Hand-over after the visit to a distributor of teaching equipment for technical schools

They want six-servo tabletop walking legs: two legs carrying a small control unit, with no torso or arms. Classes will use them to teach motion programming. They expect to take 200 a year, delivered assembled.

**What it must do**
- Walk forward and backward on a flat classroom table.
- Stand on one leg and raise the other thigh 70° forward from vertical, as in a kick.
- Give 1.67 N m peak at each of the six joints.
- Carry 50 g of plug-in sensor modules on the control unit.
- Take commands from a menu on the robot itself, from a PC over USB, and from the schools' radio remotes (433.92 MHz, 4,800 baud).

**Limits**
- Height: 360 mm at most, standing at its tallest.
- Width: 250 mm at most, with both feet flat.
- Mass: 1.2 kg, without the sensor modules.

**Power**
- It runs from its own rechargeable supply, 7.4 V nominal.
- It charges from the adapters the schools already have: 9 V, 1 A, 5.5 x 2.1 mm barrel plug. A full charge may take a night, 8 hours.
- A teacher must be able to cut the drive to all joints by hand at the robot.

**Use and care**
- Indoors, dry, handled by students all day.
- It will fall over. Falling on its back from standing must not crush the battery.
- A school technician must be able to replace a worn joint drive with ordinary hand tools.

Processes and suppliers are open.

## Design

**What one step asks of the joints**

The hard moment is standing on one foot. I expect about 1.38 kg, so 1.43 kg with sensors, with the centre of mass some 135 mm above the floor. Six servos allow three joints a leg.

One option is to make all three swing fore and aft. The body then can't lean sideways, so each sole must reach past the robot's middle line. The two soles overlap, and neither can be set down beside the other. I therefore use hip and knee for pitch and the ankle for roll. The price is that the shank, seen from the side, stays upright while its foot is flat.

The ankle axis is 49 mm from the middle and 40 mm above the floor. A lean of 9° moves the weight 95 x sin 9° = 15 mm sideways. The sole's inner edge is 5 mm from the middle, so the weight lies 10 mm inside it. The free foot starts the lean by pushing with its outer edge.

**Torque, axis by axis**

- Ankle: the weight is 34 mm from the axis, so 1.43 x 9.81 x 0.034 = 0.48 N m. With the weight right at the sole's edge it is 0.62 N m.
- Knee, with the thigh 20° from upright: 1.18 kg x 9.81 x 0.029 m = 0.34 N m.
- Hip, holding a leg out: 0.44 kg x 9.81 x 0.10 m = 0.43 N m.

A standard metal-geared servo stalls at 1.67 N m on 6 V, turns at 400°/s and can hold about a third of stall, 0.55 N m, for long. That covers normal walking on every axis; the ankle exceeds it only briefly at the edge. One servo type serves all six joints.

**A fork round each servo**

An arm on the servo disc alone is the simplest joint. On one leg, though, the hip carries 9.7 N acting 107 mm from that arm, and the 1.0 N m of tilt would go into the servo's own output bearings.

A U bracket adds a second arm, 60 mm from the first between centres, on a 3 x 8 x 4 flanged bearing. The bearing then takes 17 N and the disc 7.6 N the other way. The outer ring slides in its seat with 0.5 mm under the flange, so bend scatter doesn't pull the arm inward.

The fork is 58 mm wide inside; cradle, disc and pilot take 54.4 mm. The remaining 3.6 mm lets the fork pass over the servo and move sideways onto the 1.5 mm pilot. The bearing goes in last, from outside, with its screw and spacer.

At stall, the two disc screws on a 20 mm circle carry 1.67 / 0.020 = 84 N each.

**Thigh length and the height limit**

Each servo sits in a bent cradle, and two cradles bolted end to end make the thigh. At 85 mm between axes, each servo's ears clear the end tab by 3 mm. Hip and knee forks turn in the same planes; their tip corners reach 37 mm from each axis, so about 11 mm remains between them.

The ankle cradle lies across, under the knee fork. Hip to floor is 186 mm with straight legs.

Pairs of 3 mm dowels align the splices. Each enters a 3.2 mm hole, which absorbs scatter in their spacing. Until the screws are tight, this leaves 0.2 / 32 = 0.4° of twist at a fork and 0.2 / 22 = 0.5° in the thigh.

**Sheet metal for 200 robots**

The legs need 800 large forks, 400 foot forks and 1,200 cradles a year. Moulds are hard to justify at that number. Printed ABS, at about 2 GPa against aluminium's 70, needs 6.5 mm walls to match 2 mm sheet in bending, which widens every leg.

I choose 2 mm aluminium 5052-H32, laser-cut, bent to a 2 mm inside radius and black anodised. Only the battery guard is thicker: 3 mm, bent to a 3 mm radius. Clinch nuts replace loose nuts where no spanner reaches. Bearing and dowel seats are reamed after bending.

The beam joining the hips has a 12 mm deep front lip. It makes the section at least 20 times stiffer against the lifted leg than the flat strip alone.

**Feet that can push with an edge**

Each sole is 3 mm clear acrylic, 108 x 112 mm, set 10 mm outward of the ankle. A 3 mm phenolic pad spreads the bracket's load and shortens the outer overhang to 36 mm. The full 14 N at that edge gives 14 x 36 / 168 = 3 MPa.

Screw heads are sunk 1.9 mm so the sole lies flat, leaving 1.1 mm of acrylic under each head.

**Battery between the hips**

The two-cell 2,000 mAh pack could go above the beam, but there it competes with the control panel and raises the centre of mass. It hangs between the hips, its centre 20 mm behind the hip axis, where it offsets part of the panel's weight in front.

A 3 mm guard stands 8 mm behind the pack, 6.8 mm behind its straps. A fall releases at most 1.43 x 9.81 x 0.135 = 1.9 J. In 2 mm sheet, the guard's 28 mm waist would yield at about 290 N at mid-span and absorb about 2.0 J before touching a strap, which is too thin a margin. The yield force grows with the square of thickness, so 3 mm absorbs 2.0 x 1.5² = 4.5 J, for about 10 g more.

**Control panel and supply**

A 126 x 76 mm board slopes at 45° on the pelvis, so students can read its 16 x 2 display from above. Four keys run the menu through a clear 2 mm cover. They need 2.6 N; with the panel at 55° to the floor, the robot stays put if friction exceeds 2.1 / 15.0 = 0.14.

Each leg has a 6 V, 8 A converter; three stalled servos draw 7.5 A. Each port has a resettable fuse that holds 1.1 A. The main toggle cuts all drives through a MOSFET. The converters, fuses, MOSFET, charger and controller aren't in the model yet; their places and weight have still to be worked out.

The 9 V adapter is only 0.6 V above a full pack, so a step-up stage feeds the charger 9.6 V. At 0.5 A, 2.0 Ah takes 4 h plus the taper, within a 6 h timer. The charging jack and a type B USB socket open at the board's upper edge, away from the keys and the servo leads; the cover reaches 4 mm past both. The radio receiver sits in a plastic case at the right hip.

**Leads that follow the legs**

Servos come with 600 mm leads. They run in braided sleeves up the back of each leg, tied at shank, thigh and board support, with free loops behind knee and hip. They must be tied with the thigh raised 90° forward, or the hip loop may be too short.

**Assembly and service**

1. Press nuts and dowels into the bare sheet parts.
2. Bolt the cradles together, then slide the servos in from the open side.
3. Close each fork and fit its pivot.
4. Bolt the legs to the beam, then add battery holder, radio and supports.
5. Strap in the battery; fit guard, board, leads and cover.

To change a servo, unplug its lead, cut the ties, remove pivot, disc and spline screws, lift the fork away and undo four ear screws. At a hip, the guard, battery and battery holder come out first, because the holder stands only 7 mm from the pivot screw's head.

**Check against the brief**

- Height 360 mm: met, 186 + 140 = 326 mm with legs straight and pelvis upright, and 40 + 286 cos 9° + 119 sin 9° = 341 mm leaning on one leg.
- Width 250 mm: met, 226 mm over the soles.
- Mass 1.2 kg: missed, about 1.38 kg estimated without the electronics that aren't in the model yet. The sheet parts are the first place to save. Forks, cradles and beam weigh about 0.45 kg: 1.5 mm sheet takes out a quarter of that, 0.11 kg, and openings must take out another 0.07 kg and the weight of those electronics. Their strength in a fall has then to be worked out.
- 1.67 N m peak: not shown. The servo gives just that at 6 V, as a short peak only, but fuse and lead take part of the voltage; the converters' setting has to be worked out.
- Kick to 70°: met in travel. The hip gives 90° from a pelvis leaning 10° forward, so 80° from vertical. The weight moves about 31 mm forward; the sole reaches 60 mm ahead. Balance on one leg is to be tested.
- Walking with 50 g of sensors: static torques fit; gait to be tested. The ports that the sensors plug into have still to be placed on the board.
- Menu, USB and radio: to be tested.
- 7.4 V supply: met, 2 x 3.7 = 7.4 V.
- Charge in 8 h: 4 h by calculation, plus a taper still to be calculated, for which the timer leaves 2 h; charger to be tested.
- Hand cut-off: open. The main toggle carries 3 A and the drives take up to 14 A, so a MOSFET for that current must be chosen and tested.
- Fall on its back: to be tested. A flat floor meets the guard's bends before its mid-span; its forks and screws need a sum for that blow.
- Falls forward or sideways: no sum yet for the acrylic soles and cover; it is needed before release.
- Handling by students: open. A stalled fork's corner pinches with 1.67 / 0.037 = 45 N; finger gaps must be closed or guarded.
- Servo change with hand tools: met, though a hip servo needs the battery and its holder out first.
- 200 a year: suits the chosen processes; not costed.

The servos can't bear a stall for long. Whether the port fuses trip soon enough must be tried on the first board. With all six servos at their continuous limit of about 0.9 A, the pack's 14.8 Wh lasts under half an hour.

The model that follows still has the heavier sheet parts. The robot can't be released until the guard has protected the battery in a fall test. The weight holds up release too, unless the distributor accepts 1.4 kg or more.

design.py (build123d, millimetres) builds the pieces and their assembly, and ends with product, the parts list, where each made piece names the folder of its shop programs. Its other words: bodies: what moves as one, the first standing still; joins: how the copies of a body hold; joints: a tree, each at 0 in the pose drawn; holds_by: the pair that keeps a setting, or hand, or load; flexible: thin and springy; cables: drawn only; order: each copy with the way it comes from, and how far; show: about six seconds of the product at work; in_place: wound, tied or threaded where it sits; yearly: how many are made in a year; spec: the ratings, loads, sizes and flows of such a product; drives: what moves each axis; tools: tool points with their payload; balances: it walks, flies, swims or balances. Part 1 of 2:

FILE: design.py
"""Six-servo tabletop walking legs. The robot faces -y; side -1 is its right leg, side 1 its left."""
import math

from build123d import *


# Sheet metal and screw holes
T = 2  # aluminium sheet
BEND_R = 2  # inside
BEND = BEND_R + T  # outside
CORNER_R = 1.5
M2_CLEAR, M3_CLEAR = 2.2, 3.4
BOARD_HOLE = 3.2
CLINCH_HOLE = 4.2  # seat of an M3 self-clinching nut
KEY_HOLE = 5  # lets a hexagon key through
TIE_HOLE = 3.4
CHAMFER = 0.3
DOWEL_D, DOWEL_L, DOWEL_OUT = 3, 6, 1.8  # ISO 2338: two in each splice of a leg keep its axes parallel
DOWEL_PRESS, DOWEL_SLIP = 2.98, 3.2  # in a jig after bending: the seat is reamed; the mating hole is only drilled, and its play takes up the scatter between two dowels

# Skeleton and stance
SIDES = (-1, 1)
HIP_PITCH = 106  # leg centre to leg centre
THIGH = 85  # hip axis to knee axis
ANKLE_IN = 4  # the ankle axis lies this far inside the leg's centre
STRIDE = 20  # each thigh from upright, the left one forward
LEAN = 10  # the pelvis, forward

# Standard servo with a 25-tooth spline: z is its output, z = 0 the underside of its ears
SERVO_L, SERVO_W = 40.4, 20
SERVO_UP, SERVO_DOWN = 10, 26.7
SERVO_END = 10.1  # output axis to the nearer end
SERVO_MID = SERVO_END - SERVO_L / 2
SERVO_SEAMS = (-3, -21.5)  # gear cap, middle housing, bottom lid
EARS_L, EAR_T, EAR_HOLE = 54.5, 2.5, 4.4
EAR_PITCH = (49.5, 10)
EAR_HOLES = [(SERVO_MID + i * EAR_PITCH[0] / 2, k * EAR_PITCH[1] / 2) for i in SIDES for k in SIDES]
EAR_SLOT, GUSSET_W, GUSSET_H = 2.6, 1.4, 1.8  # each ear has open holes and a rib on its output side
COLLAR_D, COLLAR_Z = 13, 11.6
SPLINE_D, SPLINE_ROOT, SPLINE_TEETH, SPLINE_Z = 5.9, 5.3, 25, 15.4
LEAD_Z = -24  # where the lead leaves the case
WIRE = 1.3
DISC_D, DISC_T, DISC_HUB, DISC_CIRCLE = 26, 3, 9, 20
DISC_FOOT, DISC_Z = 12.1, 17.4
PILOT_D, PILOT_BORE, PILOT_H = 7.95, 6.2, 1.5  # centres the disc in the arm

# U brackets
LEG_W = 62  # over both arms
ARM_W = 38
LEG_REACH, LEG_TIP = 42, 32  # axis to the back of the web, axis to the end of the arm
FOOT_REACH, FOOT_TIP = 34, 16
SPARE_PITCH = 40  # the outer holes of an arm's row
WEB_PITCH = (32, 18)  # screws through a web: along the axis, across it
WEB_HOLES = [(i * WEB_PITCH[0] / 2, k * WEB_PITCH[1] / 2) for i in SIDES for k in SIDES]
WEB_DOWELS = [(i * WEB_PITCH[0] / 2, 0) for i in SIDES]
SERVO_SHIFT = LEG_W / 2 - T - DISC_Z  # the servo's ears, from the middle of its bracket

# Idler: flanged ball bearing F693ZZ, 3 x 8 x 4
BEARING_BORE, BEARING_D, BEARING_W = 3, 8, 4
BEARING_SEAT = 8  # reamed H7: the outer ring slides in by hand
FLANGE_D, FLANGE_T = 9.5, 0.9
INNER_RING_D, OUTER_RING_D = 4.6, 6.6
FLOAT = 0.5  # under the flange: takes up the scatter of the bends, so that the screw doesn't draw the arm in
BEARING_Z = DISC_Z + T - LEG_W - FLANGE_T - FLOAT
SPACER_D, SPACER_L, SPACER_THREAD = 7, 4.5, 3  # tapped: it locks the bearing on the pivot screw and is that screw's shoulder
SPACER_NOSE_D, SPACER_NOSE_L = 4.4, 0.6  # bears on the inner ring only

# Servo cradle, in the servo's coordinates
CRADLE_TOP = EAR_T + T
CRADLE_BOTTOM = BEARING_Z + BEARING_W + SPACER_L
CRADLE_MID = (CRADLE_TOP + CRADLE_BOTTOM) / 2
CRADLE_NEAR, CRADLE_FAR = 23, THIGH / 2  # axis to the two end tabs
CRADLE_DEEP, CRADLE_OPEN = 19, 13  # axis to the face of the web, axis to the open side
CRADLE_RIM = 5  # straight flange beside a bend
SERVO_PLAY = 0.25  # round the case
GUSSET_NOTCH = 2
EAR_NUT_PITCH = (50, 10.5)
EAR_NUTS = [(SERVO_MID + i * EAR_NUT_PITCH[0] / 2, k * EAR_NUT_PITCH[1] / 2) for i in SIDES for k in SIDES]
TAB_PITCH, TAB_DOWEL = 16, 11
TAB_NUTS, TAB_SCREWS = ([(k * way * TAB_PITCH / 2, CRADLE_MID + k * TAB_PITCH / 2) for k in SIDES] for way in (1, -1))  # end to end, each cradle's screws meet the other's nuts
TONGUE_R = 8  # the flange that carries the pivot
TIE_X, TIE_Y, LUG_W, LUG_Y = -18, 12, 10, 18  # its lug for the leads

# Feet
SOLE_W, SOLE_L, SOLE_T, SOLE_R = 108, 112, 3, 3
SOLE_OUT = 10  # the sole's middle lies this far outside the ankle
PAD_W, PAD_L, PAD_T, PAD_R = 56, 88, 3, 2
PAD_WINDOW = (30, 20, 4)  # under the bracket: width, length, corner radius
SINK_D, SINK_DEPTH = 6.5, 1.9  # hides the head of an ISO 7380 M3 screw

# Pelvis: z = 0 at the hip axis
BEAM_L, BEAM_LIP = 152, 12
BEAM_Z = LEG_REACH + T
SUPPORT_X = 46  # middle of the upright sheet
SUPPORT_FOOT_X = 30
SUPPORT_RIM, WINDOW_R, SEAT_NOTCH = 8, 4, (8, 44)

# Battery, two lithium-polymer cells
BATTERY_T, BATTERY_W, BATTERY_H = 18, 34, 66
HOLDER_W, HOLDER_Y, HOLDER_Z = 24, 2, -28  # width, the wall and the shelf that the battery lies against
FOAM_T = 1
BATTERY_Y, BATTERY_Z = HOLDER_Y + FOAM_T + BATTERY_W / 2, HOLDER_Z + FOAM_T
HOLDER_SCREWS = [(i * 6, -WEB_PITCH[1] / 2) for i in SIDES]
STRAP_W, STRAP_T, STRAP_Z = 10, 1.2, (-8, 20)
GUARD_T = 3  # its sheet, and the inside radius of its bends
GUARD_W, GUARD_WAIST, GUARD_RIM = 42, 28, 6  # passes between the knee brackets
GUARD_TOES = (50, 9)  # over the two ends that butt on the hip brackets: width, length
GUARD_GAP, GUARD_PLAY = 8, 0.5  # behind the battery; round the shelf and behind the hip brackets
GUARD_SCREWS, GUARD_FRONT = [(i * 17, 13) for i in SIDES], 8

# Main board: x across, y up the slope, z = 0 on its top face
BOARD_W, BOARD_H, BOARD_T, BOARD_R = 126, 76, 1.6, 2
BOARD_Y, BOARD_Z, TILT = -19, 94, 45
POST_PITCH = (116, 62)
POSTS = [(i * POST_PITCH[0] / 2, k * POST_PITCH[1] / 2) for i in SIDES for k in SIDES]
STANDOFF_L, PILLAR_L, PILLAR_STUD, POST_AF = 10, 20, 6, 5.5
UNDERCUT = 0.75  # of a pillar's stud
SEAT_Z = -BOARD_T - STANDOFF_L
COVER_W, COVER_H, COVER_T, COVER_R = 140, 86, 2, 2
BUTTONS = [(-35, 15 - 9 * k) for k in range(4)]  # menu keys
RESET, RESET_H = (-47, -12), 21  # ends under the cover's face: a pen reaches it, a thumb doesn't
TRIMMER = (-44.5, 2.6)  # the display's contrast
BUTTON_BODY, BUTTON_BASE, BUTTON_D, BUTTON_H, BUTTON_HOLE = 6, 3.6, 3.5, 24, 4.5
SWITCH = (-55, 0)  # main switch, a miniature toggle whose lever stands out through the cover: down the slope is off
SWITCH_CASE, SWITCH_TOP = (7.9, 13.2, 9.7), 12
SWITCH_PITCH, SWITCH_PIN, SWITCH_HOLE = 4.7, (0.8, 1.3), 1.9
BUSH_D, BUSH_L, BALL_D = 6, 9, 4.3
LEVER_Z, LEVER_L, LEVER_TIP, THROW = 19, 12.5, 3, 12.5  # its pivot, its length from there, its tip, its tilt each way
SWITCH_SLOT = (9, 6.4)  # in the cover: steadies the bush, and passes over the lever
PIN_PITCH, PIN = 2.54, 0.64
SERVO_PORTS = [(56, 9 * (k - 2.5)) for k in range(6)]  # pin rows
PORT_BACK, PORT_WALL, SERVO_PLUG_L, SERVO_PLUG_Z = 1.5, 3, 13, 3
XH = dict(ways=4, pitch=2.5, pin=0.64, height=6.1, front=9.2, out=3)  # JST XH, side entry
MR30 = dict(ways=3, pitch=3.5, pin=1.5, height=5.2, front=13.2, out=7)  # Amass MR30, side entry
MR30_HOLE = 1.9
SOCKET_WALL, SOCKET_BACK = 0.8, 2
PIN_GRIP = 0.04  # a plug's contact on its pin
BATTERY_PORT, RADIO_PORT = (-46, -25), (-30.5, -28.5)
USB_PORT, CHARGE_PORT = (0, 39), (30, 39)  # the middle of each mouth, just past the board's upper edge
USB, USB_MOUTH, USB_TONGUE = (12, 16.5, 11), (8.5, 9, 7.8), (5.6, 10, 3.2)  # type B
USB_LUG_PITCH, USB_LUG_Y, USB_LUG_HOLE = 12, 10.3, 2.3  # the lugs of its shell, behind the mouth
JACK, JACK_BORE, JACK_PIN, JACK_DEPTH, JACK_Z = (9, 14.5, 11), 6.3, 2, 9.5, 6.5  # for a 5.5 x 2.1 barrel plug
JACK_SLOT, JACK_PINS = (3, 1), [(0, 13.7, 0), (0, 7.7, 0), (4.7, 10.7, 90)]  # each pin: across, behind the mouth, turn

# Display: standard 1602 module
LCD_X = 12
LCD_W, LCD_H, LCD_T = 80, 36, 1.6
LCD_PITCH, LCD_HOLE = (75, 31), 2.5
LCD_POSTS = [(LCD_X + i * LCD_PITCH[0] / 2, k * LCD_PITCH[1] / 2) for i in SIDES for k in SIDES]
LCD_POST_L, LCD_POST_AF = 10, 4
BEZEL_W, BEZEL_H, BEZEL_Z, BEZEL_T = 71.3, 24.3, 7.6, 0.5
VIEW_W, VIEW_H = 64.5, 16
LCD_PINS, LCD_PIN_1 = 16, (-32, 15.5)

# Radio module at the right hip: x forward, y up its slope, z = 0 on its back
RADIO_W, RADIO_H, RADIO_D = 50, 46, 8.4
RADIO_TOP_R, RADIO_LOW_R = 9, 2
RADIO_WALL, RADIO_FLOOR, RADIO_BOSS = 1.6, 1.2, 7
RADIO_X, RADIO_Y, RADIO_LEAN, RADIO_LIFT = -78, -20, 15, 4.5
RADIO_SCREWS = [(0, -15.5), (0, 3)]
RADIO_SOCKET = (RADIO_W / 2 - XH["front"] - 0.5, 7)  # on the radio's board
RECEIVER_AT, RECEIVER = (-13, -5), (12, 30, 5)
RECEIVER_REACH = (RECEIVER[1] - PIN_PITCH) / 2
RECEIVER_ROWS = ((4, 0, RECEIVER_REACH), (2, PIN_PITCH, -RECEIVER_REACH))  # pins, x and y of its supply row and its aerial row: it goes in one way round only
BAR_Y, BAR = 14, (40, 6, 2)
TAB_W, TAB_H, TAB_Y = 24, 38, -26
TAB_FOOT = (-61, -48, 14)  # the wide end of its foot: from x, to x, to y

# Cable ties and lead runs
TIE_W, TIE_T, TIE_HEAD = 2.5, 1, (4.5, 4.5, 3.4)
SLEEVE = 4.2  # braided, over each servo's lead
LOOM_Z = 66  # where the leads are tied to the supports
# The slack for a joint's whole travel, as it lies on each side: behind the axis, above it, heading from up toward the back
KNEE_LOOP = {-1: ((41, -28, 65), (54, -9, -5), (26, 10, -90)), 1: ((40, -36, 110), (56, -13, -40), (38, -7, -100))}
HIP_LOOP = {-1: ((43, 5, 100), (43, 10, 105), (68, 27, -5)), 1: ((42, -4, 70), (38, 6, 100), (60, 27, -5))}  # the leads from below, the hip's own, all three

LOW, HIGH = (Align.CENTER, Align.CENTER, Align.MIN), (Align.CENTER, Align.CENTER, Align.MAX)


def sin(degrees):
    return math.sin(math.radians(degrees))


def cos(degrees):
    return math.cos(math.radians(degrees))


# Frames
ANKLE_Z = SOLE_T + PAD_T + FOOT_REACH
KNEE_Z = ANKLE_Z + CRADLE_DEEP + LEG_REACH
HIP_Z = KNEE_Z + THIGH * cos(STRIDE)
PELVIS = Pos(0, 0, HIP_Z) * Rot(LEAN, 0, 0)
ON_PELVIS = Pos(0, BOARD_Y, BOARD_Z) * Rot(TILT, 0, 0)
BOARD = PELVIS * ON_PELVIS
DISPLAY = BOARD * Pos(LCD_X, 0, LCD_POST_L + LCD_T)
TAB = Plane((RADIO_X, RADIO_Y, BEAM_Z), x_dir=(0, -1, 0), z_dir=(-cos(RADIO_LEAN), 0, sin(RADIO_LEAN))).location
ON_TAB = TAB * Pos(0, RADIO_LIFT + RADIO_H / 2, 0)
RADIO = PELVIS * ON_TAB
RADIO_BOARD = RADIO * Pos(0, 0, RADIO_D + BOARD_T) * Rot(0, 180, 0)
HIPS = {s: PELVIS * Pos(s * HIP_PITCH / 2, 0, 0) for s in SIDES}
THIGHS = {s: Pos(s * HIP_PITCH / 2, 0, HIP_Z) * Rot(-s * STRIDE, 0, 0) for s in SIDES}
SHANKS = {s: Pos(s * HIP_PITCH / 2, -s * THIGH * sin(STRIDE), KNEE_Z) for s in SIDES}
ANKLES = {s: SHANKS[s] * Plane((-s * ANKLE_IN, CRADLE_MID, ANKLE_Z - KNEE_Z), x_dir=(-s, 0, 0), z_dir=(0, -1, 0)).location for s in SIDES}
FEET = {s: SHANKS[s] * Pos(-s * ANKLE_IN, CRADLE_MID + SERVO_SHIFT, -KNEE_Z) for s in SIDES}


def across(side, up):
    """A servo in the middle of a leg, its output outward and its nearer end up (1) or down (-1)."""
    return Plane((side * SERVO_SHIFT, 0, 0), x_dir=(0, 0, up), z_dir=(side, 0, 0)).location


# The six joints in turn: right hip, knee, ankle, left hip, knee, ankle
SERVOS = [f for s in SIDES for f in (THIGHS[s] * across(s, 1), THIGHS[s] * Pos(0, 0, -THIGH) * across(s, -1), ANKLES[s])]
OUTPUTS = [f for s in SIDES for f in (HIPS[s] * across(s, 1), SHANKS[s] * across(s, -1), ANKLES[s])]
HANDS = [h for s in SIDES for h in (s, -s, -s)]  # the side of its servo on which a cradle's web lies
LEVER = BOARD * Pos(*SWITCH, LEVER_Z) * Rot(-THROW, 0, 0)
PORTS = [BOARD * Pos(*at) * Rot(0, 0, -90) for at in SERVO_PORTS]
BATTERY_JACK = BOARD * Pos(*BATTERY_PORT) * Rot(0, 0, 180)
RADIO_JACKS = [BOARD * Pos(*RADIO_PORT) * Rot(0, 0, 180), RADIO_BOARD * Pos(*RADIO_SOCKET, BOARD_T) * Rot(0, 0, -90)]


def bent(*corners, t=T, r=BEND_R):
    """The section of a bent strip, from the corners of its middle line."""
    with BuildSketch() as section:
        for side in (Side.LEFT, Side.RIGHT):
            with BuildLine():
                FilletPolyline(*corners, radius=r + t / 2)
                offset(amount=t / 2, side=side)
            make_face()
    return section.sketch


# Made pieces

def u_bracket(reach, tip, arm_holes, web_holes, dowels=()):
    """The axis is x and the web lies above it."""
    arm, web = (LEG_W - T) / 2, reach - T / 2
    with BuildPart() as bracket:
        extrude(Plane.XZ * bent((-arm, -tip), (-arm, web), (arm, web), (arm, -tip)), amount=ARM_W / 2, both=True)
        fillet(bracket.edges().filter_by(Axis.X).group_by(Axis.Z)[0], CORNER_R)
        with BuildSketch(Plane.YZ):
            with Locations(*arm_holes):
                Circle(M3_CLEAR / 2)
        extrude(amount=LEG_W, both=True, mode=Mode.SUBTRACT)
        with Locations(*[Location((k * LEG_W / 2, 0, 0), (0, k * 90, 0)) for k in SIDES]):
            CounterSinkHole(BEARING_SEAT / 2, BEARING_SEAT / 2 + CHAMFER, T, 90)  # takes an F693ZZ bearing, or the disc's pilot
        with Locations(*[(x, y, reach) for x, y in web_holes]):
            Hole(CLINCH_HOLE / 2, T)
        if dowels:
            with Locations(*[(x, y, reach) for x, y in dowels]):
                CounterSinkHole(DOWEL_PRESS / 2, DOWEL_D / 2 + CHAMFER, T, 90)
    return bracket.part


def make_leg_bracket():
    row = [(0, k * pitch / 2) for k in SIDES for pitch in (DISC_CIRCLE, SPARE_PITCH)]
    return u_bracket(LEG_REACH, LEG_TIP, row, WEB_HOLES + [(0, k * WEB_PITCH[1] / 2) for k in SIDES], WEB_DOWELS)


def make_foot_bracket():
    return u_bracket(FOOT_REACH, FOOT_TIP, [(k * DISC_CIRCLE / 2, 0) for k in SIDES], WEB_HOLES)


def cradle_dowels(hand):
    """Each dowel hole's mouth, with z out of the sheet, and its size: first the one that carries this cradle's own dowel."""
    tab = [(Location((-CRADLE_FAR, 0, CRADLE_MID + k * hand * TAB_DOWEL), (0, -90, 0)), d) for k, d in ((1, DOWEL_PRESS), (-1, DOWEL_SLIP))]
    return tab + [(Location((x - ANKLE_IN, hand * CRADLE_DEEP, CRADLE_MID + z), (-90 * hand, 0, 0)), DOWEL_SLIP) for x, z in WEB_DOWELS]


def cradle(hand):
    """A tray round one servo: web, ear flange, pivot tongue and two end tabs."""
    web, root = CRADLE_DEEP - T / 2, CRADLE_DEEP - BEND
    near, far, rim = CRADLE_NEAR - BEND, BEND - CRADLE_FAR, root - CRADLE_RIM
    top, bottom = CRADLE_TOP - T / 2, CRADLE_BOTTOM + T / 2
    with BuildPart() as tray:
        extrude(Plane.YZ.offset(far) * bent((rim, top), (web, top), (web, bottom), (rim, bottom)), amount=near - far, dir=(1, 0, 0))
        ends = bent((T / 2 - CRADLE_FAR, -CRADLE_OPEN), (T / 2 - CRADLE_FAR, web), (CRADLE_NEAR - T / 2, web), (CRADLE_NEAR - T / 2, -CRADLE_OPEN))
        extrude(Plane.XY.offset(CRADLE_BOTTOM + BEND) * ends, amount=CRADLE_TOP - CRADLE_BOTTOM - 2 * BEND, dir=(0, 0, 1))
        fillet(tray.edges().filter_by(Axis.X).group_by(Axis.Y)[0], CORNER_R)
        with BuildSketch(Plane.XY.offset(EAR_T)) as ear_flange:
            with Locations((-CRADLE_FAR, -CRADLE_OPEN)):
                Rectangle(CRADLE_FAR + CRADLE_NEAR, CRADLE_OPEN + root - T, align=Align.MIN)
            with Locations((SERVO_MID, SERVO_W / 2 + SERVO_PLAY)):
                Rectangle(SERVO_L + 2 * SERVO_PLAY, 2 * SERVO_W, align=(Align.CENTER, Align.MAX), mode=Mode.SUBTRACT)
            fillet(ear_flange.vertices().group_by(Axis.Y)[0], CORNER_R)  # leads the servo in
            with Locations((SERVO_MID, 0)):
                SlotOverall(EARS_L + GUSSET_NOTCH, GUSSET_NOTCH, mode=Mode.SUBTRACT)  # for the ribs on the ears
        extrude(amount=T)
        with Locations((SERVO_MID, 0, EAR_T)):
            Box(SERVO_L + 2 * SERVO_PLAY, SERVO_W + 2 * SERVO_PLAY, T, align=LOW, mode=Mode.SUBTRACT)
        with Locations(*[(x, y, CRADLE_TOP) for x, y in EAR_NUTS]):
            Hole(CLINCH_HOLE / 2, T)
        with BuildSketch(Plane.XY.offset(CRADLE_BOTTOM)) as tongue:
            with Locations((TIE_X, -TONGUE_R)):
                Rectangle(TONGUE_R - TIE_X, TONGUE_R + rim, align=Align.MIN)
            fillet(tongue.vertices().group_by(Axis.Y)[0].sort_by(Axis.X)[-1], TONGUE_R)
            with Locations((TIE_X, -LUG_Y)):
                Rectangle(LUG_W, LUG_Y + rim, align=(Align.CENTER, Align.MIN))
            fillet(tongue.vertices().group_by(Axis.Y)[0] + [tongue.vertices().sort_by_distance((TIE_X, -TONGUE_R, 0))[0]], CORNER_R)
            Circle(CLINCH_HOLE / 2, mode=Mode.SUBTRACT)
            with Locations((TIE_X, -TIE_Y)):
                Circle(TIE_HOLE / 2, mode=Mode.SUBTRACT)
        extrude(amount=T)
        with BuildSketch(Plane.XZ.offset(-CRADLE_DEEP)):
            with Locations(*[(x - ANKLE_IN, CRADLE_MID + z) for x, z in WEB_HOLES]):
                Circle(M3_CLEAR / 2)
        extrude(amount=T, mode=Mode.SUBTRACT)
        if hand < 0:
            mirror(about=Plane.XZ, mode=Mode.REPLACE)
        for x, holes, d in ((-CRADLE_FAR, TAB_NUTS, CLINCH_HOLE), (-CRADLE_FAR, TAB_SCREWS, M3_CLEAR), (CRADLE_NEAR - T, TAB_NUTS + TAB_SCREWS, KEY_HOLE)):
            with BuildSketch(Plane.YZ.offset(x)):
                with Locations(*holes):
                    Circle(d / 2)
            extrude(amount=T, mode=Mode.SUBTRACT)
        for mouth, d in cradle_dowels(hand):
            with Locations(mouth):
                CounterSinkHole(d / 2, DOWEL_D / 2 + CHAMFER, T, 90)
    return tray.part


def make_left_cradle():
    return cradle(1)


def make_right_cradle():
    return cradle(-1)


def make_pivot_spacer():
    bore, body, nose, shoulder = SPACER_THREAD / 2, SPACER_D / 2, SPACER_NOSE_D / 2, SPACER_L - SPACER_NOSE_L
    with BuildPart() as spacer:
        with BuildSketch(Plane.XZ) as section:
            Polygon((bore, 0), (body, 0), (body, shoulder), (nose + SPACER_NOSE_L, shoulder), (nose, SPACER_L), (bore, SPACER_L), align=None)
            chamfer(section.vertices().group_by(Axis.X)[-1].sort_by(Axis.Y)[-1], CHAMFER)
        revolve(axis=Axis.Z)
    return spacer.part


def make_sole():
    with BuildPart() as sole:
        with BuildSketch():
            with Locations((SOLE_OUT, 0)):
                RectangleRounded(SOLE_W, SOLE_L, SOLE_R)
        extrude(amount=SOLE_T)
        with Locations(*[Location((y, x, 0), (180, 0, 0)) for x, y in WEB_HOLES]):
            CounterBoreHole(M3_CLEAR / 2, SINK_D / 2, SINK_DEPTH)
    return sole.part


def make_foot_pad():
    with BuildPart() as pad:
        with BuildSketch():
            RectangleRounded(PAD_W, PAD_L, PAD_R)
            RectangleRounded(*PAD_WINDOW, mode=Mode.SUBTRACT)
            with Locations(*[(y, x) for x, y in WEB_HOLES]):
                Circle(M3_CLEAR / 2, mode=Mode.SUBTRACT)
        extrude(amount=PAD_T)
    return pad.part


HIP_SCREWS = [(s * HIP_PITCH / 2 + s * x, y) for s in SIDES for x, y in WEB_HOLES]  # on each side: two inner, two outer
HIP_DOWELS = [(s * HIP_PITCH / 2 + x, y) for s in SIDES for x, y in WEB_DOWELS]
MIDDLE_HOLES = [(s * HIP_PITCH / 2, k * WEB_PITCH[1] / 2) for s in SIDES for k in SIDES]


def make_beam():
    """Joins the hips; the lip along its front carries the lifted leg."""
    lip = T / 2 - BEND - ARM_W / 2
    with BuildPart() as beam:
        extrude(Plane.YZ * bent((ARM_W / 2, T / 2), (lip, T / 2), (lip, T - BEAM_LIP)), amount=BEAM_L / 2, both=True)
        fillet(beam.edges().filter_by(Axis.Z).group_by(Axis.Y)[-1] + beam.edges().filter_by(Axis.Y).group_by(Axis.Z)[0], CORNER_R)
        with Locations(*[(x, y, T) for x, y in (*HIP_SCREWS, *MIDDLE_HOLES, *HOLDER_SCREWS)]):
            Hole(M3_CLEAR / 2, T)
        with Locations(*[(x, y, T) for x, y in GUARD_SCREWS]):
            Hole(CLINCH_HOLE / 2, T)
        with Locations(*[Location((x, y, 0), (180, 0, 0)) for x, y in HIP_DOWELS]):
            CounterSinkHole(DOWEL_SLIP / 2, DOWEL_D / 2 + CHAMFER, T, 90)
    return beam.part


def support(side):
    """An upright sheet with a foot on the beam and a sloping seat for the board, in the pelvis's coordinates."""
    half, foot, seat = BOARD_H / 2, BEAM_Z + T / 2, SEAT_Z - T / 2
    low, high = BEAM_Z + BEND + T / 2, SEAT_Z - BEND - T / 2
    slope = [(ON_PELVIS * Pos(0, k * half, high)).position for k in SIDES]
    with BuildPart() as piece:
        extrude(Plane.XZ * bent((SUPPORT_FOOT_X, foot), (SUPPORT_X, foot), (SUPPORT_X, low)), amount=ARM_W / 2, both=True)
        fillet(piece.edges().filter_by(Axis.Z).group_by(Axis.X)[0], CORNER_R)
        extrude(ON_PELVIS * (Plane.XZ * bent((SUPPORT_X, high), (SUPPORT_X, seat), (BOARD_W / 2, seat))), amount=half, both=True)
        fillet(piece.edges().group_by(Axis.X)[-1].group_by(SortBy.LENGTH)[0], CORNER_R)
        with BuildSketch(Plane.YZ.offset(SUPPORT_X)):
            outline = Polygon((-ARM_W / 2, low), (ARM_W / 2, low), *[(p.Y, p.Z) for p in reversed(slope)], align=None)
            window = offset(outline, -SUPPORT_RIM - WINDOW_R, mode=Mode.PRIVATE)
            offset(window, WINDOW_R, mode=Mode.SUBTRACT)
        extrude(amount=T / 2, both=True)
        with Locations(*[(x, y, BEAM_Z + T) for x, y in HIP_SCREWS[4:6]]):
            Hole(M3_CLEAR / 2, T)
        with BuildSketch(Plane(ON_PELVIS * Pos(BOARD_W / 2, 0, SEAT_Z))):
            RectangleRounded(2 * SEAT_NOTCH[0], SEAT_NOTCH[1], WINDOW_R)
        extrude(amount=-T, mode=Mode.SUBTRACT)
        with Locations(*[ON_PELVIS * Pos(x, y, SEAT_Z) for x, y in POSTS[2:]]):
            Hole(M3_CLEAR / 2, T)
        if side < 0:
            mirror(about=Plane.YZ, mode=Mode.REPLACE)
    return piece.part


def make_left_support():
    return support(1)


def make_right_support():
    return support(-1)


def make_battery_holder():
    """Hangs under the beam between the hips, in the pelvis's coordinates."""
    top, wall, shelf = LEG_REACH - T / 2, HOLDER_Y - T / 2, HOLDER_Z - T / 2
    with BuildPart() as holder:
        extrude(Plane.YZ * bent((-ARM_W / 2 + T, top), (wall, top), (wall, shelf), (BATTERY_Y + BATTERY_W / 2, shelf)), amount=HOLDER_W / 2, both=True)
        ends = holder.edges().filter_by(Axis.Z).group_by(Axis.Y)
        fillet(ends[0] + ends[-1], CORNER_R)
        with BuildSketch(Plane.XZ.offset(-wall)):
            with Locations(*[(k * HOLDER_W / 2, z) for k in SIDES for z in STRAP_Z]):
                Rectangle(HOLDER_W - BATTERY_T, STRAP_W + 1)  # keeps a strap in place
        extrude(amount=T, both=True, mode=Mode.SUBTRACT)
        with Locations(*[(x, y, LEG_REACH) for x, y in HOLDER_SCREWS]):
            Hole(CLINCH_HOLE / 2, T)
    return holder.part


GUARD_Y = BATTERY_Y + BATTERY_W / 2 + GUARD_GAP


def make_battery_guard():
    """Takes a backward fall past the battery: its upper fork is screwed to the beam, and its lower fork butts on the hip brackets. In the pelvis's coordinates."""
    top, wall, low, toe = BEAM_Z + GUARD_T / 2, GUARD_Y + GUARD_T / 2, HOLDER_Z - T / 2, ARM_W / 2 + GUARD_PLAY
    with BuildPart() as guard:
        extrude(Plane.YZ * bent((GUARD_FRONT, top), (wall, top), (wall, low), (toe, low), t=GUARD_T, r=GUARD_T), amount=GUARD_W / 2, both=True)
        with BuildSketch(Plane.XY.offset(low)):
            with Locations((0, toe)):
                RectangleRounded(*GUARD_TOES, GUARD_PLAY, align=(Align.CENTER, Align.MIN))
        extrude(amount=GUARD_T / 2, both=True)
        with BuildSketch():
            with Locations((0, GUARD_Y - GUARD_GAP + GUARD_PLAY)):
                RectangleRounded(HOLDER_W + 2 * GUARD_PLAY, GUARD_Y, GUARD_PLAY, align=(Align.CENTER, Align.MAX))  # for the shelf and the battery's lead
        extrude(amount=2 * BEAM_Z, both=True, mode=Mode.SUBTRACT)
        fillet(guard.edges().filter_by(Axis.Z).group_by(Axis.Y)[0], CORNER_R)
        with BuildSketch(Plane.XZ.offset(-wall)):
            with Locations(*[(k * GUARD_W / 2, (top + low) / 2) for k in SIDES]):
                RectangleRounded(GUARD_W - GUARD_WAIST, BEAM_Z - HOLDER_Z - 2 * (GUARD_T + GUARD_RIM), WINDOW_R)
        extrude(amount=T, both=True, mode=Mode.SUBTRACT)
        with Locations(*[(x, y, BEAM_Z + GUARD_T) for x, y in GUARD_SCREWS]):
            Hole(M3_CLEAR / 2, GUARD_T)
    return guard.part


def make_radio_bracket():
    """Stands on the right end of the beam, in the pelvis's coordinates."""
    start, end, back = TAB_FOOT
    knee = (RADIO_X + T / 2 * (1 + sin(RADIO_LEAN)) / cos(RADIO_LEAN), BEAM_Z + T / 2)
    tip = (knee[0] + TAB_H * sin(RADIO_LEAN), knee[1] + TAB_H * cos(RADIO_LEAN))
    with BuildPart() as bracket:
        extrude(Plane.XZ.offset(-TAB_Y) * bent((start, knee[1]), knee, tip), amount=TAB_W / 2, both=True)
        fillet(bracket.edges().filter_by(Axis.Y, reverse=True).group_by(Axis.Z)[-1], CORNER_R)
        with BuildSketch(Plane.XY.offset(BEAM_Z)) as foot:
            Polygon((start, TAB_Y - TAB_W / 2), (end, -ARM_W / 2 - BEND), (end, back), (start, back), align=None)
            fillet(foot.vertices().sort_by(Axis.Y)[1:], CORNER_R)
            with Locations(*MIDDLE_HOLES[:2]):
                Circle(M3_CLEAR / 2, mode=Mode.SUBTRACT)
        extrude(amount=T)
        with Locations(*[ON_TAB * Pos(*at) for at in RADIO_SCREWS]):
            Hole(CLINCH_HOLE / 2, T)
    return bracket.part


def radio_outline(inset=0):
    with BuildSketch() as outline:
        Rectangle(RADIO_W - 2 * inset, RADIO_H - 2 * inset)
        fillet(outline.vertices().group_by(Axis.Y)[-1], RADIO_TOP_R - inset)
        fillet(outline.vertices().group_by(Axis.Y)[0], RADIO_LOW_R - inset)
    return outline.sketch


def socket_width(kind):
    return (kind["ways"] - 1) * kind["pitch"] + 4.9


def make_radio_case():
    with BuildPart() as case:
        extrude(radio_outline(), amount=RADIO_D, dir=(0, 0, 1))
        chamfer(case.edges().group_by(Axis.Z)[0], CHAMFER)
        extrude(Pos(0, 0, RADIO_FLOOR) * radio_outline(RADIO_WALL), amount=RADIO_D, dir=(0, 0, 1), mode=Mode.SUBTRACT)
        with Locations(*RADIO_SCREWS):
            Cylinder(RADIO_BOSS / 2, RADIO_D, align=LOW)
            Hole(M3_CLEAR / 2)
        with Locations((-RADIO_W / 2, RADIO_SOCKET[1], RADIO_FLOOR)):
            Box(2 * RADIO_WALL + 1, socket_width(XH) + 1, RADIO_D, align=LOW, mode=Mode.SUBTRACT)  # for the socket
    return case.part


def make_radio_board():
    """Its underside is the module's face."""
    with BuildPart() as board:
        extrude(radio_outline(), amount=BOARD_T, dir=(0, 0, 1))
        with Locations(*RADIO_SCREWS):
            Hole(BOARD_HOLE / 2)
    return board.part


def make_main_board():
    with BuildPart() as board:
        with BuildSketch():
            RectangleRounded(BOARD_W, BOARD_H, BOARD_R)
            with Locations(*POSTS):
                Circle(BOARD_HOLE / 2, mode=Mode.SUBTRACT)
            with Locations(*LCD_POSTS):
                Circle(M2_CLEAR / 2, mode=Mode.SUBTRACT)
            with Locations(BATTERY_PORT):
                with GridLocations(MR30["pitch"], 0, MR30["ways"], 1):
                    Circle(MR30_HOLE / 2, mode=Mode.SUBTRACT)
            with Locations(SWITCH):
                with GridLocations(0, SWITCH_PITCH, 1, 3):
                    Circle(SWITCH_HOLE / 2, mode=Mode.SUBTRACT)
            with Locations((USB_PORT[0], USB_PORT[1] - USB_LUG_Y)):
                with GridLocations(USB_LUG_PITCH, 0, 2, 1):
                    Circle(USB_LUG_HOLE / 2, mode=Mode.SUBTRACT)
            for x, y, turn in JACK_PINS:
                with Locations((CHARGE_PORT[0] + x, CHARGE_PORT[1] - y)):
                    SlotOverall(*JACK_SLOT, rotation=turn, mode=Mode.SUBTRACT)
        extrude(amount=BOARD_T)
    return board.part


def make_cover():
    with BuildPart() as cover:
        with BuildSketch():
            RectangleRounded(COVER_W, COVER_H, COVER_R)
            with Locations(*POSTS):
                Circle(M3_CLEAR / 2, mode=Mode.SUBTRACT)
            with Locations(*BUTTONS, RESET, TRIMMER):
                Circle(BUTTON_HOLE / 2, mode=Mode.SUBTRACT)
            with Locations(SWITCH):
                SlotOverall(*SWITCH_SLOT, rotation=90, mode=Mode.SUBTRACT)
        extrude(amount=COVER_T)
    return cover.part


# Bought pieces

def spline(play=0):
    points = [((SPLINE_ROOT if k % 2 else SPLINE_D) / 2 + play, 180 * k / SPLINE_TEETH) for k in range(2 * SPLINE_TEETH)]
    with BuildSketch() as teeth:
        Polygon(*[(r * cos(a), r * sin(a)) for r, a in points], align=None)
    return teeth.sketch


def make_servo_case():
    with BuildPart() as case:
        with BuildSketch(Plane.XY.offset(-SERVO_DOWN)):
            with Locations((SERVO_MID, 0)):
                RectangleRounded(SERVO_L, SERVO_W, 1.2)
        extrude(amount=SERVO_DOWN + SERVO_UP)
        chamfer(case.edges().group_by(Axis.Z)[-1] + case.edges().group_by(Axis.Z)[0], 0.6)
        for z in SERVO_SEAMS:
            with BuildSketch(Plane.XY.offset(z)):
                with Locations((SERVO_MID, 0)):
                    Rectangle(SERVO_L + 1, SERVO_W + 1)
                    RectangleRounded(SERVO_L - 0.5, SERVO_W - 0.5, 1, mode=Mode.SUBTRACT)
            extrude(amount=0.3, mode=Mode.SUBTRACT)
        with BuildSketch():
            with Locations((SERVO_MID, 0)):
                RectangleRounded(EARS_L, SERVO_W, 1.6)
            with Locations(*EAR_HOLES):
                Circle(EAR_HOLE / 2, mode=Mode.SUBTRACT)
            with Locations((SERVO_MID, 0)):
                with GridLocations(EARS_L, EAR_PITCH[1], 2, 2):
                    Rectangle(EARS_L - EAR_PITCH[0], EAR_SLOT, mode=Mode.SUBTRACT)
        extrude(amount=EAR_T)
        with BuildSketch(Plane.XZ):
            with Locations((SERVO_MID, EAR_T)):
                Polygon((-EARS_L / 2, 0), (EARS_L / 2, 0), (SERVO_L / 2, GUSSET_H), (-SERVO_L / 2, GUSSET_H), align=None)
        extrude(amount=GUSSET_W / 2, both=True)
        with BuildSketch(Plane.XY.offset(SERVO_UP)):  # gear cap over the output and the last idler
            Circle(COLLAR_D / 2)
            with Locations((-8, 0)):
                Circle(5)
        extrude(amount=COLLAR_Z - SERVO_UP)
        with Locations((-21, 0, SERVO_UP)):
            Box(12, 16, 0.6, mode=Mode.SUBTRACT)  # recess for the label
        with Locations((0, 0, COLLAR_Z)):
            Hole(SPLINE_D / 2 + 0.05, 4)
        with Locations((SERVO_MID, 0, -SERVO_DOWN)):
            with GridLocations(SERVO_L - 6, SERVO_W - 6, 2, 2):  # four case screws
                Cylinder(1.9, 1.4, align=LOW, mode=Mode.SUBTRACT)
                Cylinder(1.6, 1.4, align=LOW)
                Box(2, 0.5, 0.8, align=LOW, mode=Mode.SUBTRACT)
                Box(0.5, 2, 0.8, align=LOW, mode=Mode.SUBTRACT)
        with Locations((SERVO_END, 0, LEAD_Z)):
            Box(2, 6, 3)  # grommet
    return case.part


def make_servo_output():
    with BuildPart() as output:
        with Locations((0, 0, DISC_FOOT)):
            Cylinder(SPLINE_D / 2, DISC_FOOT - COLLAR_Z + 4, align=HIGH)
        extrude(Pos(0, 0, DISC_FOOT) * spline(), amount=SPLINE_Z - DISC_FOOT)
        with Locations((0, 0, SPLINE_Z)):
            Hole(1.5, 6)
    return output.part


def make_servo_disc():
    with BuildPart() as disc:
        with Locations((0, 0, DISC_Z)):
            Cylinder(DISC_D / 2, DISC_T, align=HIGH)
            chamfer(disc.edges().filter_by(GeomType.CIRCLE), CHAMFER)
            Cylinder(DISC_HUB / 2, DISC_Z - DISC_FOOT - CHAMFER, align=HIGH)
            Cylinder(PILOT_D / 2, PILOT_H, align=LOW)
            chamfer(disc.edges().group_by(Axis.Z)[-1], CHAMFER)
            Cylinder(PILOT_BORE / 2, PILOT_H, align=LOW, mode=Mode.SUBTRACT)
            Hole(1.6)
            with PolarLocations(DISC_CIRCLE / 2, 4):
                Hole(1.5)
        extrude(Pos(0, 0, DISC_FOOT) * spline(0.02), amount=SPLINE_Z - DISC_FOOT, mode=Mode.SUBTRACT)
    return disc.part


def make_bearing_outer():
    with BuildPart() as ring:
        Cylinder(FLANGE_D / 2, FLANGE_T, align=LOW)
        Cylinder(BEARING_D / 2, BEARING_W, align=LOW)
        chamfer(ring.edges().group_by(Axis.Z)[-1], CHAMFER)
        Hole(INNER_RING_D / 2 + 0.03)
        with Locations((0, 0, 0), (0, 0, BEARING_W)):
            Cylinder(OUTER_RING_D / 2, 0.6, mode=Mode.SUBTRACT)  # the shields lie back
    return ring.part


def make_bearing_inner():
    with BuildPart() as ring:
        Cylinder(INNER_RING_D / 2, BEARING_W, align=LOW)
        Hole(BEARING_BORE / 2)
    return ring.part


def make_screw(d, length, head_d, head_h, key=0, flange=None):
    """Button head with a hexagon socket, or pan head with a cross recess. flange: its diameter and thickness."""
    with BuildPart() as screw:
        with BuildSketch(Plane.XZ):
            with BuildLine():
                Polyline((0.3 * head_d, head_h), (0, head_h), (0, -length), (0.38 * d, -length), (d / 2, 0.12 * d - length), (d / 2, 0), (head_d / 2, 0), (head_d / 2, 0.2 * head_h))
                RadiusArc((head_d / 2, 0.2 * head_h), (0.3 * head_d, head_h), -0.4 * head_d)
            make_face()
        revolve(axis=Axis.Z)
        if flange:
            Cylinder(flange[0] / 2, flange[1], align=LOW)
        with BuildSketch(Plane.XY.offset(head_h)):
            if key:
                RegularPolygon(key / 2, 6, major_radius=False)
            else:
                Rectangle(d, d / 4)
                Rectangle(d / 4, d)
        extrude(amount=-0.65 * head_h, mode=Mode.SUBTRACT)
    return screw.part


def make_m3_screw(length):
    return make_screw(3, length, 5.7, 1.65, 2)


def make_ear_screw():
    return make_screw(3, 6, 5.2, 1.65, 2, (6.9, 0.7))


def make_dowel():
    with BuildPart() as dowel:
        Cylinder(DOWEL_D / 2, DOWEL_L, align=LOW)
        chamfer(dowel.edges().filter_by(GeomType.CIRCLE), CHAMFER)
    return dowel.part


def hexagon(flats, length, thread, depth=None, stud=0):
    """Standoffs and pillars."""
    with BuildPart() as piece:
        Cylinder(0.59 * flats, length, align=LOW)
        chamfer(piece.edges().filter_by(GeomType.CIRCLE), 0.08 * flats)
        with BuildSketch():
            RegularPolygon(flats / 2, 6, major_radius=False, rotation=30)
        extrude(amount=length, mode=Mode.INTERSECT)
        with Locations((0, 0, length)):
            Hole(thread / 2, depth)
        if stud:
            Cylinder(thread / 2 - 0.325, UNDERCUT, align=HIGH)
            with Locations((0, 0, -UNDERCUT)):
                Cylinder(thread / 2, stud - UNDERCUT, align=HIGH)
            chamfer(piece.edges().group_by(Axis.Z)[0], CHAMFER)
    return piece.part


def make_clinch_nut():
    with BuildPart() as nut:
        Cylinder(3.15, 1.5, align=LOW)
        Cylinder(CLINCH_HOLE / 2, 0.9, align=HIGH)
        Hole(1.5)
    return nut.part


def make_battery():
    with BuildPart() as battery:
        Box(BATTERY_T, BATTERY_W, BATTERY_H, align=LOW)
        fillet(battery.edges(), BEND_R)
    return battery.part


def make_foam():
    """Lines the holder's wall and shelf."""
    with BuildPart() as foam:
        with BuildSketch(Plane.YZ) as section:
            Rectangle(BATTERY_W, BATTERY_H, align=Align.MIN)
            fillet(section.vertices().sort_by_distance((0, 0, 0))[0], BEND_R)
            with Locations((FOAM_T + BATTERY_W / 2, FOAM_T + BATTERY_H / 2)):
                RectangleRounded(BATTERY_W, BATTERY_H, BEND_R, mode=Mode.SUBTRACT)
        extrude(amount=BATTERY_T / 2, both=True)
    return foam.part


def make_strap():
    behind = FOAM_T + T
    with BuildPart() as strap:
        with BuildSketch():
            with Locations((0, -behind / 2)):
                RectangleRounded(BATTERY_T + 2 * STRAP_T, BATTERY_W + behind + 2 * STRAP_T, STRAP_T)
                Rectangle(BATTERY_T, BATTERY_W + behind, mode=Mode.SUBTRACT)
        extrude(amount=STRAP_W / 2, both=True)
    return strap.part


def make_tie(length, low, high):
    """From its hole at the origin, along +y round the edge of a sheet, and from z = low to high round that sheet and the leads, which run along x."""
    with BuildPart() as tie:
        with BuildSketch(Plane.YZ):
            with Locations((length / 2, (low + high) / 2)):
                RectangleRounded(length + 2 * TIE_T, high - low + 2 * TIE_T, TIE_T)
                Rectangle(length, high - low, mode=Mode.SUBTRACT)
        extrude(amount=TIE_W / 2, both=True)
        with Locations((0, length / 2, high)):
            Box(*TIE_HEAD, align=LOW)
    return tie.part


def make_edge_tie(length):
    """From its hole at the origin, along +y on both faces of a sheet and round one lead that lies against its edge."""
    with BuildPart() as tie:
        with BuildSketch(Plane.YZ):
            for band, mode in ((TIE_T, Mode.ADD), (0, Mode.SUBTRACT)):
                with Locations((length + SLEEVE / 2, 0)):
                    Circle(SLEEVE / 2 + band, mode=mode)
                    Rectangle(length + SLEEVE / 2 + band, T + 2 * band, align=(Align.MAX, Align.CENTER), mode=mode)
        extrude(amount=TIE_W / 2, both=True)
        with Locations((0, TIE_HEAD[1] / 2, T / 2)):
            Box(*TIE_HEAD, align=LOW)
    return tie.part


def make_display_board():
    with BuildPart() as board:
        Box(LCD_W, LCD_H, LCD_T, align=HIGH)
        with GridLocations(*LCD_PITCH, 2, 2):
            Hole(LCD_HOLE / 2)
        with Locations(*[(LCD_PIN_1[0] + PIN_PITCH * k, LCD_PIN_1[1]) for k in range(LCD_PINS)]):
            Hole(0.5)
    return board.part


def make_display_bezel():
    with BuildPart() as bezel:
        Box(BEZEL_W, BEZEL_H, BEZEL_Z, align=LOW)
        fillet(bezel.edges().group_by(Axis.Z)[-1], BEZEL_T)
        Box(BEZEL_W - 2 * BEZEL_T, BEZEL_H - 2 * BEZEL_T, BEZEL_Z - BEZEL_T, align=LOW, mode=Mode.SUBTRACT)
        Box(VIEW_W, VIEW_H, BEZEL_Z, align=LOW, mode=Mode.SUBTRACT)
    return bezel.part


def make_display_glass():
    with BuildPart() as glass:
        Box(BEZEL_W - 2 * BEZEL_T, BEZEL_H - 2 * BEZEL_T, BEZEL_Z - BEZEL_T, align=LOW)
        with Locations((0, 0, BEZEL_Z - BEZEL_T)):
            with GridLocations(3.55, 5.95, 16, 2):
                Box(2.95, 5.55, 0.1, align=LOW)  # fields of dots
    return glass.part


def make_display_light():
    with BuildPart() as light:
        with BuildSketch():
            Polygon((-BEZEL_W / 2, -10), (-BEZEL_W / 2, 10), (0.5 - LCD_W / 2, 6), (0.5 - LCD_W / 2, -6), align=None)
        extrude(amount=4, dir=(0, 0, 1))
    return light.part


def make_display_header():
    with BuildPart() as header:
        with Locations((0, 0, 0), (0, 0, LCD_POST_L - 2.5)):
            Box(LCD_PINS * PIN_PITCH, PIN_PITCH, 2.5, align=LOW)
        with GridLocations(PIN_PITCH, 0, LCD_PINS, 1):
            Box(PIN, PIN, LCD_POST_L + LCD_T + 1, align=LOW)
    return header.part


def make_button_body():
    with BuildPart() as body:
        Box(BUTTON_BODY, BUTTON_BODY, BUTTON_BASE, align=LOW)
        with Locations((0, 0, BUTTON_BASE)):
            Hole(BUTTON_D / 2, 1)
    return body.part


def make_button_stem(height=BUTTON_H):
    with BuildPart() as stem:
        with Locations((0, 0, height)):
            Cylinder(BUTTON_D / 2, height - BUTTON_BASE + 1, align=HIGH)
        fillet(stem.edges().group_by(Axis.Z)[-1], 0.5)
    return stem.part


def make_switch_body():
    with BuildPart() as body:
        with Locations((0, 0, SWITCH_TOP)):
            Box(*SWITCH_CASE, align=HIGH)
            Cylinder(BUSH_D / 2, BUSH_L, align=LOW)
        chamfer(body.edges().group_by(Axis.Z)[-1], CHAMFER)
        with Locations((0, 0, LEVER_Z - BALL_D / 2)):
            Cylinder(BALL_D / 2 + 0.03, BUSH_L, align=LOW, mode=Mode.SUBTRACT)
        with GridLocations(0, SWITCH_PITCH, 1, 3):
            Box(2 * SWITCH_PIN[1], SWITCH_PIN[0], SWITCH_TOP - SWITCH_CASE[2], align=LOW)  # the shoulders of its pins
    return body.part


def make_switch_lever():
    with BuildPart() as lever:
        Sphere(BALL_D / 2)
        Cone(LEVER_TIP / 3, LEVER_TIP / 2, LEVER_L, align=LOW)
        fillet(lever.edges().group_by(Axis.Z)[-1], LEVER_TIP / 3)
    return lever.part


# Sockets and plugs: the origin is the middle of the pin row on the board, and the mouth looks along +y
OUT = (Align.CENTER, Align.MIN, Align.MIN)
PLUG_Y = PORT_BACK + PORT_WALL


def make_servo_port():
    with BuildPart() as port:
        with Locations((0, PORT_BACK)):
            Box(3 * PIN_PITCH, PORT_WALL, 2 * SERVO_PLUG_Z, align=OUT)
            Box(2 * PIN_PITCH, 10, 0.9, align=OUT)  # the tongue that keys the plug
        with GridLocations(PIN_PITCH, 0, 3, 1):
            Box(PIN, PIN, SERVO_PLUG_Z, align=LOW)
            with Locations((0, -PIN / 2, SERVO_PLUG_Z - PIN / 2)):
                Box(PIN, 11, PIN, align=OUT)
    return port.part


def make_servo_plug():
    with BuildPart() as plug:
        with Locations((0, PLUG_Y, 0.1)):
            Box(8, SERVO_PLUG_L, 5, align=OUT)
            Box(2 * PIN_PITCH + 0.2, SERVO_PLUG_L, 0.8, align=OUT, mode=Mode.SUBTRACT)
        with Locations(*[(k * PIN_PITCH, PLUG_Y, SERVO_PLUG_Z - PIN / 2) for k in (-1, 0, 1)]):
            Box(PIN - PIN_GRIP, 8.5, PIN, align=OUT, mode=Mode.SUBTRACT)
    return plug.part


def make_socket(kind):
    width, height, front, pin = socket_width(kind), kind["height"], kind["front"], kind["pin"]
    with BuildPart() as socket:
        with Locations((0, SOCKET_BACK)):
            Box(width, front - SOCKET_BACK, height, align=OUT)
        with Locations((0, SOCKET_BACK + 2 * SOCKET_WALL, SOCKET_WALL)):
            Box(width - 2 * SOCKET_WALL, front, height - 2 * SOCKET_WALL, align=OUT, mode=Mode.SUBTRACT)
            with GridLocations((kind["ways"] - 1) * kind["pitch"], 0, 2, 1):
                Box(1.2, front, height, align=OUT, mode=Mode.SUBTRACT)  # key slots
        with GridLocations(kind["pitch"], 0, kind["ways"], 1):
            Box(pin, pin, height / 2, align=LOW)
            with Locations((0, -pin / 2, (height - pin) / 2)):
                Box(pin, front - 1, pin, align=OUT)
    return socket.part


def make_plug(kind):
    width, height, front, pin = socket_width(kind), kind["height"], kind["front"], kind["pin"]
    nose = SOCKET_BACK + 2 * SOCKET_WALL
    with BuildPart() as plug:
        with Locations((0, nose, SOCKET_WALL)):
            Box(width - 2 * SOCKET_WALL, front + kind["out"] - nose, height - 2 * SOCKET_WALL, align=OUT)
            with GridLocations((kind["ways"] - 1) * kind["pitch"], 0, 2, 1):
                Box(1, front + kind["out"] - nose, height - SOCKET_WALL, align=OUT)  # keys
        with Locations((0, nose, (height - pin) / 2)):
            with GridLocations(kind["pitch"], 0, kind["ways"], 1):
                Box(pin - PIN_GRIP, front - nose, pin, align=OUT, mode=Mode.SUBTRACT)
    return plug.part


def make_usb_socket():
    """Its origin is the middle of its mouth, on the board."""
    with BuildPart() as socket:
        Box(*USB, align=(Align.CENTER, Align.MAX, Align.MIN))
        with Locations((0, 0, USB[2] / 2)):
            Box(*USB_MOUTH, align=(Align.CENTER, Align.MAX, Align.CENTER), mode=Mode.SUBTRACT)
            Box(*USB_TONGUE, align=(Align.CENTER, Align.MAX, Align.CENTER))
    return socket.part


def make_charging_jack():
    """Its origin is the middle of its mouth, on the board."""
    with BuildPart() as jack:
        Box(*JACK, align=(Align.CENTER, Align.MAX, Align.MIN))
        with Locations(Location((0, 0, JACK_Z), (-90, 0, 0))):
            Cylinder(JACK_BORE / 2, JACK_DEPTH, align=HIGH, mode=Mode.SUBTRACT)
            Cylinder(JACK_PIN / 2, JACK_DEPTH + 1, align=HIGH)
    return jack.part


def make_receiver():
    width, length, height = RECEIVER
    with BuildPart() as receiver:
        with Locations((0, 0, 2.5)):
            Box(width, length, 1, align=LOW)
            Box(5, 6, height - 2.5, align=LOW)  # receiver chip
            with Locations((0, -9)):
                Box(10, 4, height - 2.5, align=LOW)  # crystal
        for pins, x, y in RECEIVER_ROWS:
            with Locations((x, y)):
                Box(pins * PIN_PITCH, PIN_PITCH, 2.5, align=LOW)
    return receiver.part


def make_light_bar():
    with BuildPart() as bar:
        with BuildSketch():
            RectangleRounded(*BAR[:2], 2)
        extrude(amount=BAR[2])
    return bar.part


def tie_grip(hole):
    """From a hole's middle to the inside of a strap that is drawn against its side."""
    return math.sqrt(hole ** 2 - TIE_W ** 2) / 2


FLIP, ALONG_X = Rot(180, 0, 0), Rot(0, 90, 0)
THIGH_JOINTS, ANKLE_JOINTS = (0, 1, 3, 4), (2, 5)
LEG_BRACKETS = [*HIPS.values(), *[SHANKS[s] * FLIP for s in SIDES]]
THIGH_TIES = [SERVOS[j] * Pos(TIE_X, -HANDS[j] * (TIE_Y + tie_grip(TIE_HOLE)), CRADLE_BOTTOM + T / 2) * Rot(0, 0, 90 + 90 * HANDS[j]) for j in THIGH_JOINTS]
SHANK_TIES = [SERVOS[j] * Plane((CRADLE_NEAR - T / 2, HANDS[j] * TAB_PITCH / 2, CRADLE_MID - TAB_PITCH / 2 - tie_grip(KEY_HOLE)), x_dir=(0, 1, 0), z_dir=(-1, 0, 0)).location for j in ANKLE_JOINTS]
TAB_EDGE = CRADLE_MID - CRADLE_BOTTOM - BEND  # from the middle of an end tab

if __name__ == "__main__":
    leg_bracket, foot_bracket, left_cradle, right_cradle = make_leg_bracket(), make_foot_bracket(), make_left_cradle(), make_right_cradle()
    sole, pad, spacer = make_sole(), make_foot_pad(), make_pivot_spacer()
    servo_case, servo_output, disc, outer_ring, inner_ring = make_servo_case(), make_servo_output(), make_servo_disc(), make_bearing_outer(), make_bearing_inner()
    m3x6, m3x8, m3x12, m3x14 = (make_m3_screw(length) for length in (6, 8, 12, 14))
    ear_screw, m2x5 = make_ear_screw(), make_screw(2, 5, 4, 1.6)
    dowel, clinch = make_dowel(), make_clinch_nut()
    standoff, pillar, lcd_post = hexagon(POST_AF, STANDOFF_L, 3), hexagon(POST_AF, PILLAR_L, 3, PILLAR_STUD, PILLAR_STUD), hexagon(LCD_POST_AF, LCD_POST_L, 2)
    button_body, button_stem, servo_port, servo_plug = make_button_body(), make_button_stem(), make_servo_port(), make_servo_plug()

    radio_socket, radio_plug, strap = make_socket(XH), make_plug(XH), make_strap()
    thigh_tie = make_tie(LUG_Y - TIE_Y - tie_grip(TIE_HOLE), -T / 2, T / 2 + 2 * SLEEVE)
    shank_tie = make_edge_tie(TAB_EDGE - TAB_PITCH / 2 - tie_grip(KEY_HOLE) + CHAMFER)
    loom_tie = make_tie(SUPPORT_RIM + CHAMFER, -T / 2, T / 2 + 3 * SLEEVE)
    assembly = Compound(children=[
        PELVIS * Pos(0, 0, LEG_REACH) * make_beam(),  # Beam
        *[f * leg_bracket for f in LEG_BRACKETS],  # Leg bracket
        *[f * Pos(*at, LEG_REACH + DOWEL_OUT - DOWEL_L) * dowel for f in LEG_BRACKETS for at in WEB_DOWELS],  # Web dowel
        *[f * left_cradle for f, hand in zip(SERVOS, HANDS) if hand > 0],  # Left cradle
        *[f * right_cradle for f, hand in zip(SERVOS, HANDS) if hand < 0],  # Right cradle
        *[f * Pos(0, 0, ANKLE_Z) * Rot(0, 0, 90) * FLIP * foot_bracket for f in FEET.values()],  # Foot bracket
        *[f * Pos(0, 0, SOLE_T) * pad for f in FEET.values()],  # Foot pad
        *[FEET[s] * Rot(0, 0, 90 - 90 * s) * sole for s in SIDES],  # Sole
        *[f * Pos(y, x, SINK_DEPTH) * FLIP * m3x8 for f in FEET.values() for x, y in WEB_HOLES],  # Sole screw
        *[f * Pos(y, x, SOLE_T + PAD_T + T) * clinch for f in FEET.values() for x, y in WEB_HOLES],  # Foot nut
        *[f * servo_case for f in SERVOS],  # Servo case
        *[f * servo_output for f in OUTPUTS],  # Servo output
        *[f * disc for f in OUTPUTS],  # Servo disc
        *[f * Pos(0, 0, DISC_Z) * m3x6 for f in OUTPUTS],  # Spline screw
        *[f * Pos(k * DISC_CIRCLE / 2, 0, DISC_Z + T) * m3x6 for f in OUTPUTS for k in SIDES],  # Disc screw
        *[f * Pos(*at) * FLIP * ear_screw for f in SERVOS for at in EAR_NUTS],  # Ear screw
        *[f * Pos(*at, CRADLE_TOP) * clinch for f in SERVOS for at in EAR_NUTS],  # Ear nut
        *[f * Pos(0, 0, BEARING_Z) * outer_ring for f in OUTPUTS],  # Bearing outer ring
        *[f * Pos(0, 0, BEARING_Z) * inner_ring for f in SERVOS],  # Bearing inner ring
        *[f * Pos(0, 0, CRADLE_BOTTOM) * FLIP * spacer for f in SERVOS],  # Pivot spacer
        *[f * Pos(0, 0, BEARING_Z) * FLIP * m3x12 for f in SERVOS],  # Pivot screw
        *[f * Pos(0, 0, CRADLE_BOTTOM + T) * clinch for f in SERVOS],  # Pivot nut
        *[SERVOS[j] * Pos(T - CRADLE_FAR, *at) * ALONG_X * m3x6 for j in THIGH_JOINTS for at in TAB_SCREWS],  # Thigh screw
        *[SERVOS[j] * Pos(T - CRADLE_FAR, *at) * ALONG_X * clinch for j in THIGH_JOINTS for at in TAB_NUTS],  # Thigh nut
        *[SERVOS[j] * cradle_dowels(HANDS[j])[0][0] * Pos(0, 0, DOWEL_OUT - DOWEL_L) * dowel for j in THIGH_JOINTS],  # Thigh dowel
        *[f * Pos(*at, -T - LEG_REACH) * FLIP * m3x6 for f in SHANKS.values() for at in WEB_HOLES],  # Shank screw
        *[f * Pos(*at, T - LEG_REACH) * clinch for f in SHANKS.values() for at in WEB_HOLES],  # Shank nut
        *[PELVIS * Pos(*HIP_SCREWS[k], BEAM_Z) * m3x6 for k in (2, 3, 6, 7)],  # Beam screw
        *[PELVIS * Pos(*at, BEAM_Z + T) * m3x8 for at in (*HIP_SCREWS[:2], *HIP_SCREWS[4:6], *MIDDLE_HOLES[:2])],  # Bracket screw
        *[PELVIS * Pos(*at, LEG_REACH - T) * FLIP * clinch for at in (*HIP_SCREWS, *MIDDLE_HOLES[:2])],  # Hip nut
        PELVIS * make_right_support(),  # Right support
        PELVIS * make_left_support(),  # Left support
        PELVIS * make_battery_holder(),  # Battery holder
        *[PELVIS * Pos(*at, BEAM_Z) * m3x6 for at in HOLDER_SCREWS],  # Holder screw
        *[PELVIS * Pos(*at, LEG_REACH - T) * FLIP * clinch for at in HOLDER_SCREWS],  # Holder nut
        PELVIS * Pos(0, HOLDER_Y, HOLDER_Z) * make_foam(),  # Battery foam
        PELVIS * Pos(0, BATTERY_Y, BATTERY_Z) * make_battery(),  # Battery
        *[PELVIS * Pos(0, BATTERY_Y, z) * strap for z in STRAP_Z],  # Battery strap
        PELVIS * make_battery_guard(),  # Battery guard
        *[PELVIS * Pos(*at, BEAM_Z + GUARD_T) * m3x8 for at in GUARD_SCREWS],  # Guard screw
        *[PELVIS * Pos(*at, LEG_REACH) * FLIP * clinch for at in GUARD_SCREWS],  # Guard nut
        *[BOARD * Pos(*at, SEAT_Z) * standoff for at in POSTS],  # Standoff
        *[BOARD * Pos(*at, SEAT_Z - T) * FLIP * m3x6 for at in POSTS],  # Standoff screw
        BOARD * Pos(0, 0, -BOARD_T) * make_main_board(),  # Main board
        *[BOARD * Pos(*at) * pillar for at in POSTS],  # Pillar
        BOARD * Pos(0, 0, PILLAR_L) * make_cover(),  # Cover
        *[BOARD * Pos(*at, PILLAR_L + COVER_T) * m3x6 for at in POSTS],  # Cover screw
        DISPLAY * make_display_board(),  # Display board
        DISPLAY * make_display_bezel(),  # Display bezel
        DISPLAY * make_display_glass(),  # Display glass
        DISPLAY * make_display_light(),  # Display backlight
        BOARD * Pos(LCD_X + LCD_PIN_1[0] + (LCD_PINS - 1) * PIN_PITCH / 2, LCD_PIN_1[1]) * make_display_header(),  # Display header
        *[BOARD * Pos(*at) * lcd_post for at in LCD_POSTS],  # Display post
        *[BOARD * place * m2x5 for place in [Pos(*at, -BOARD_T) * FLIP for at in LCD_POSTS] + [Pos(*at, LCD_POST_L + LCD_T) for at in LCD_POSTS]],  # Display screw
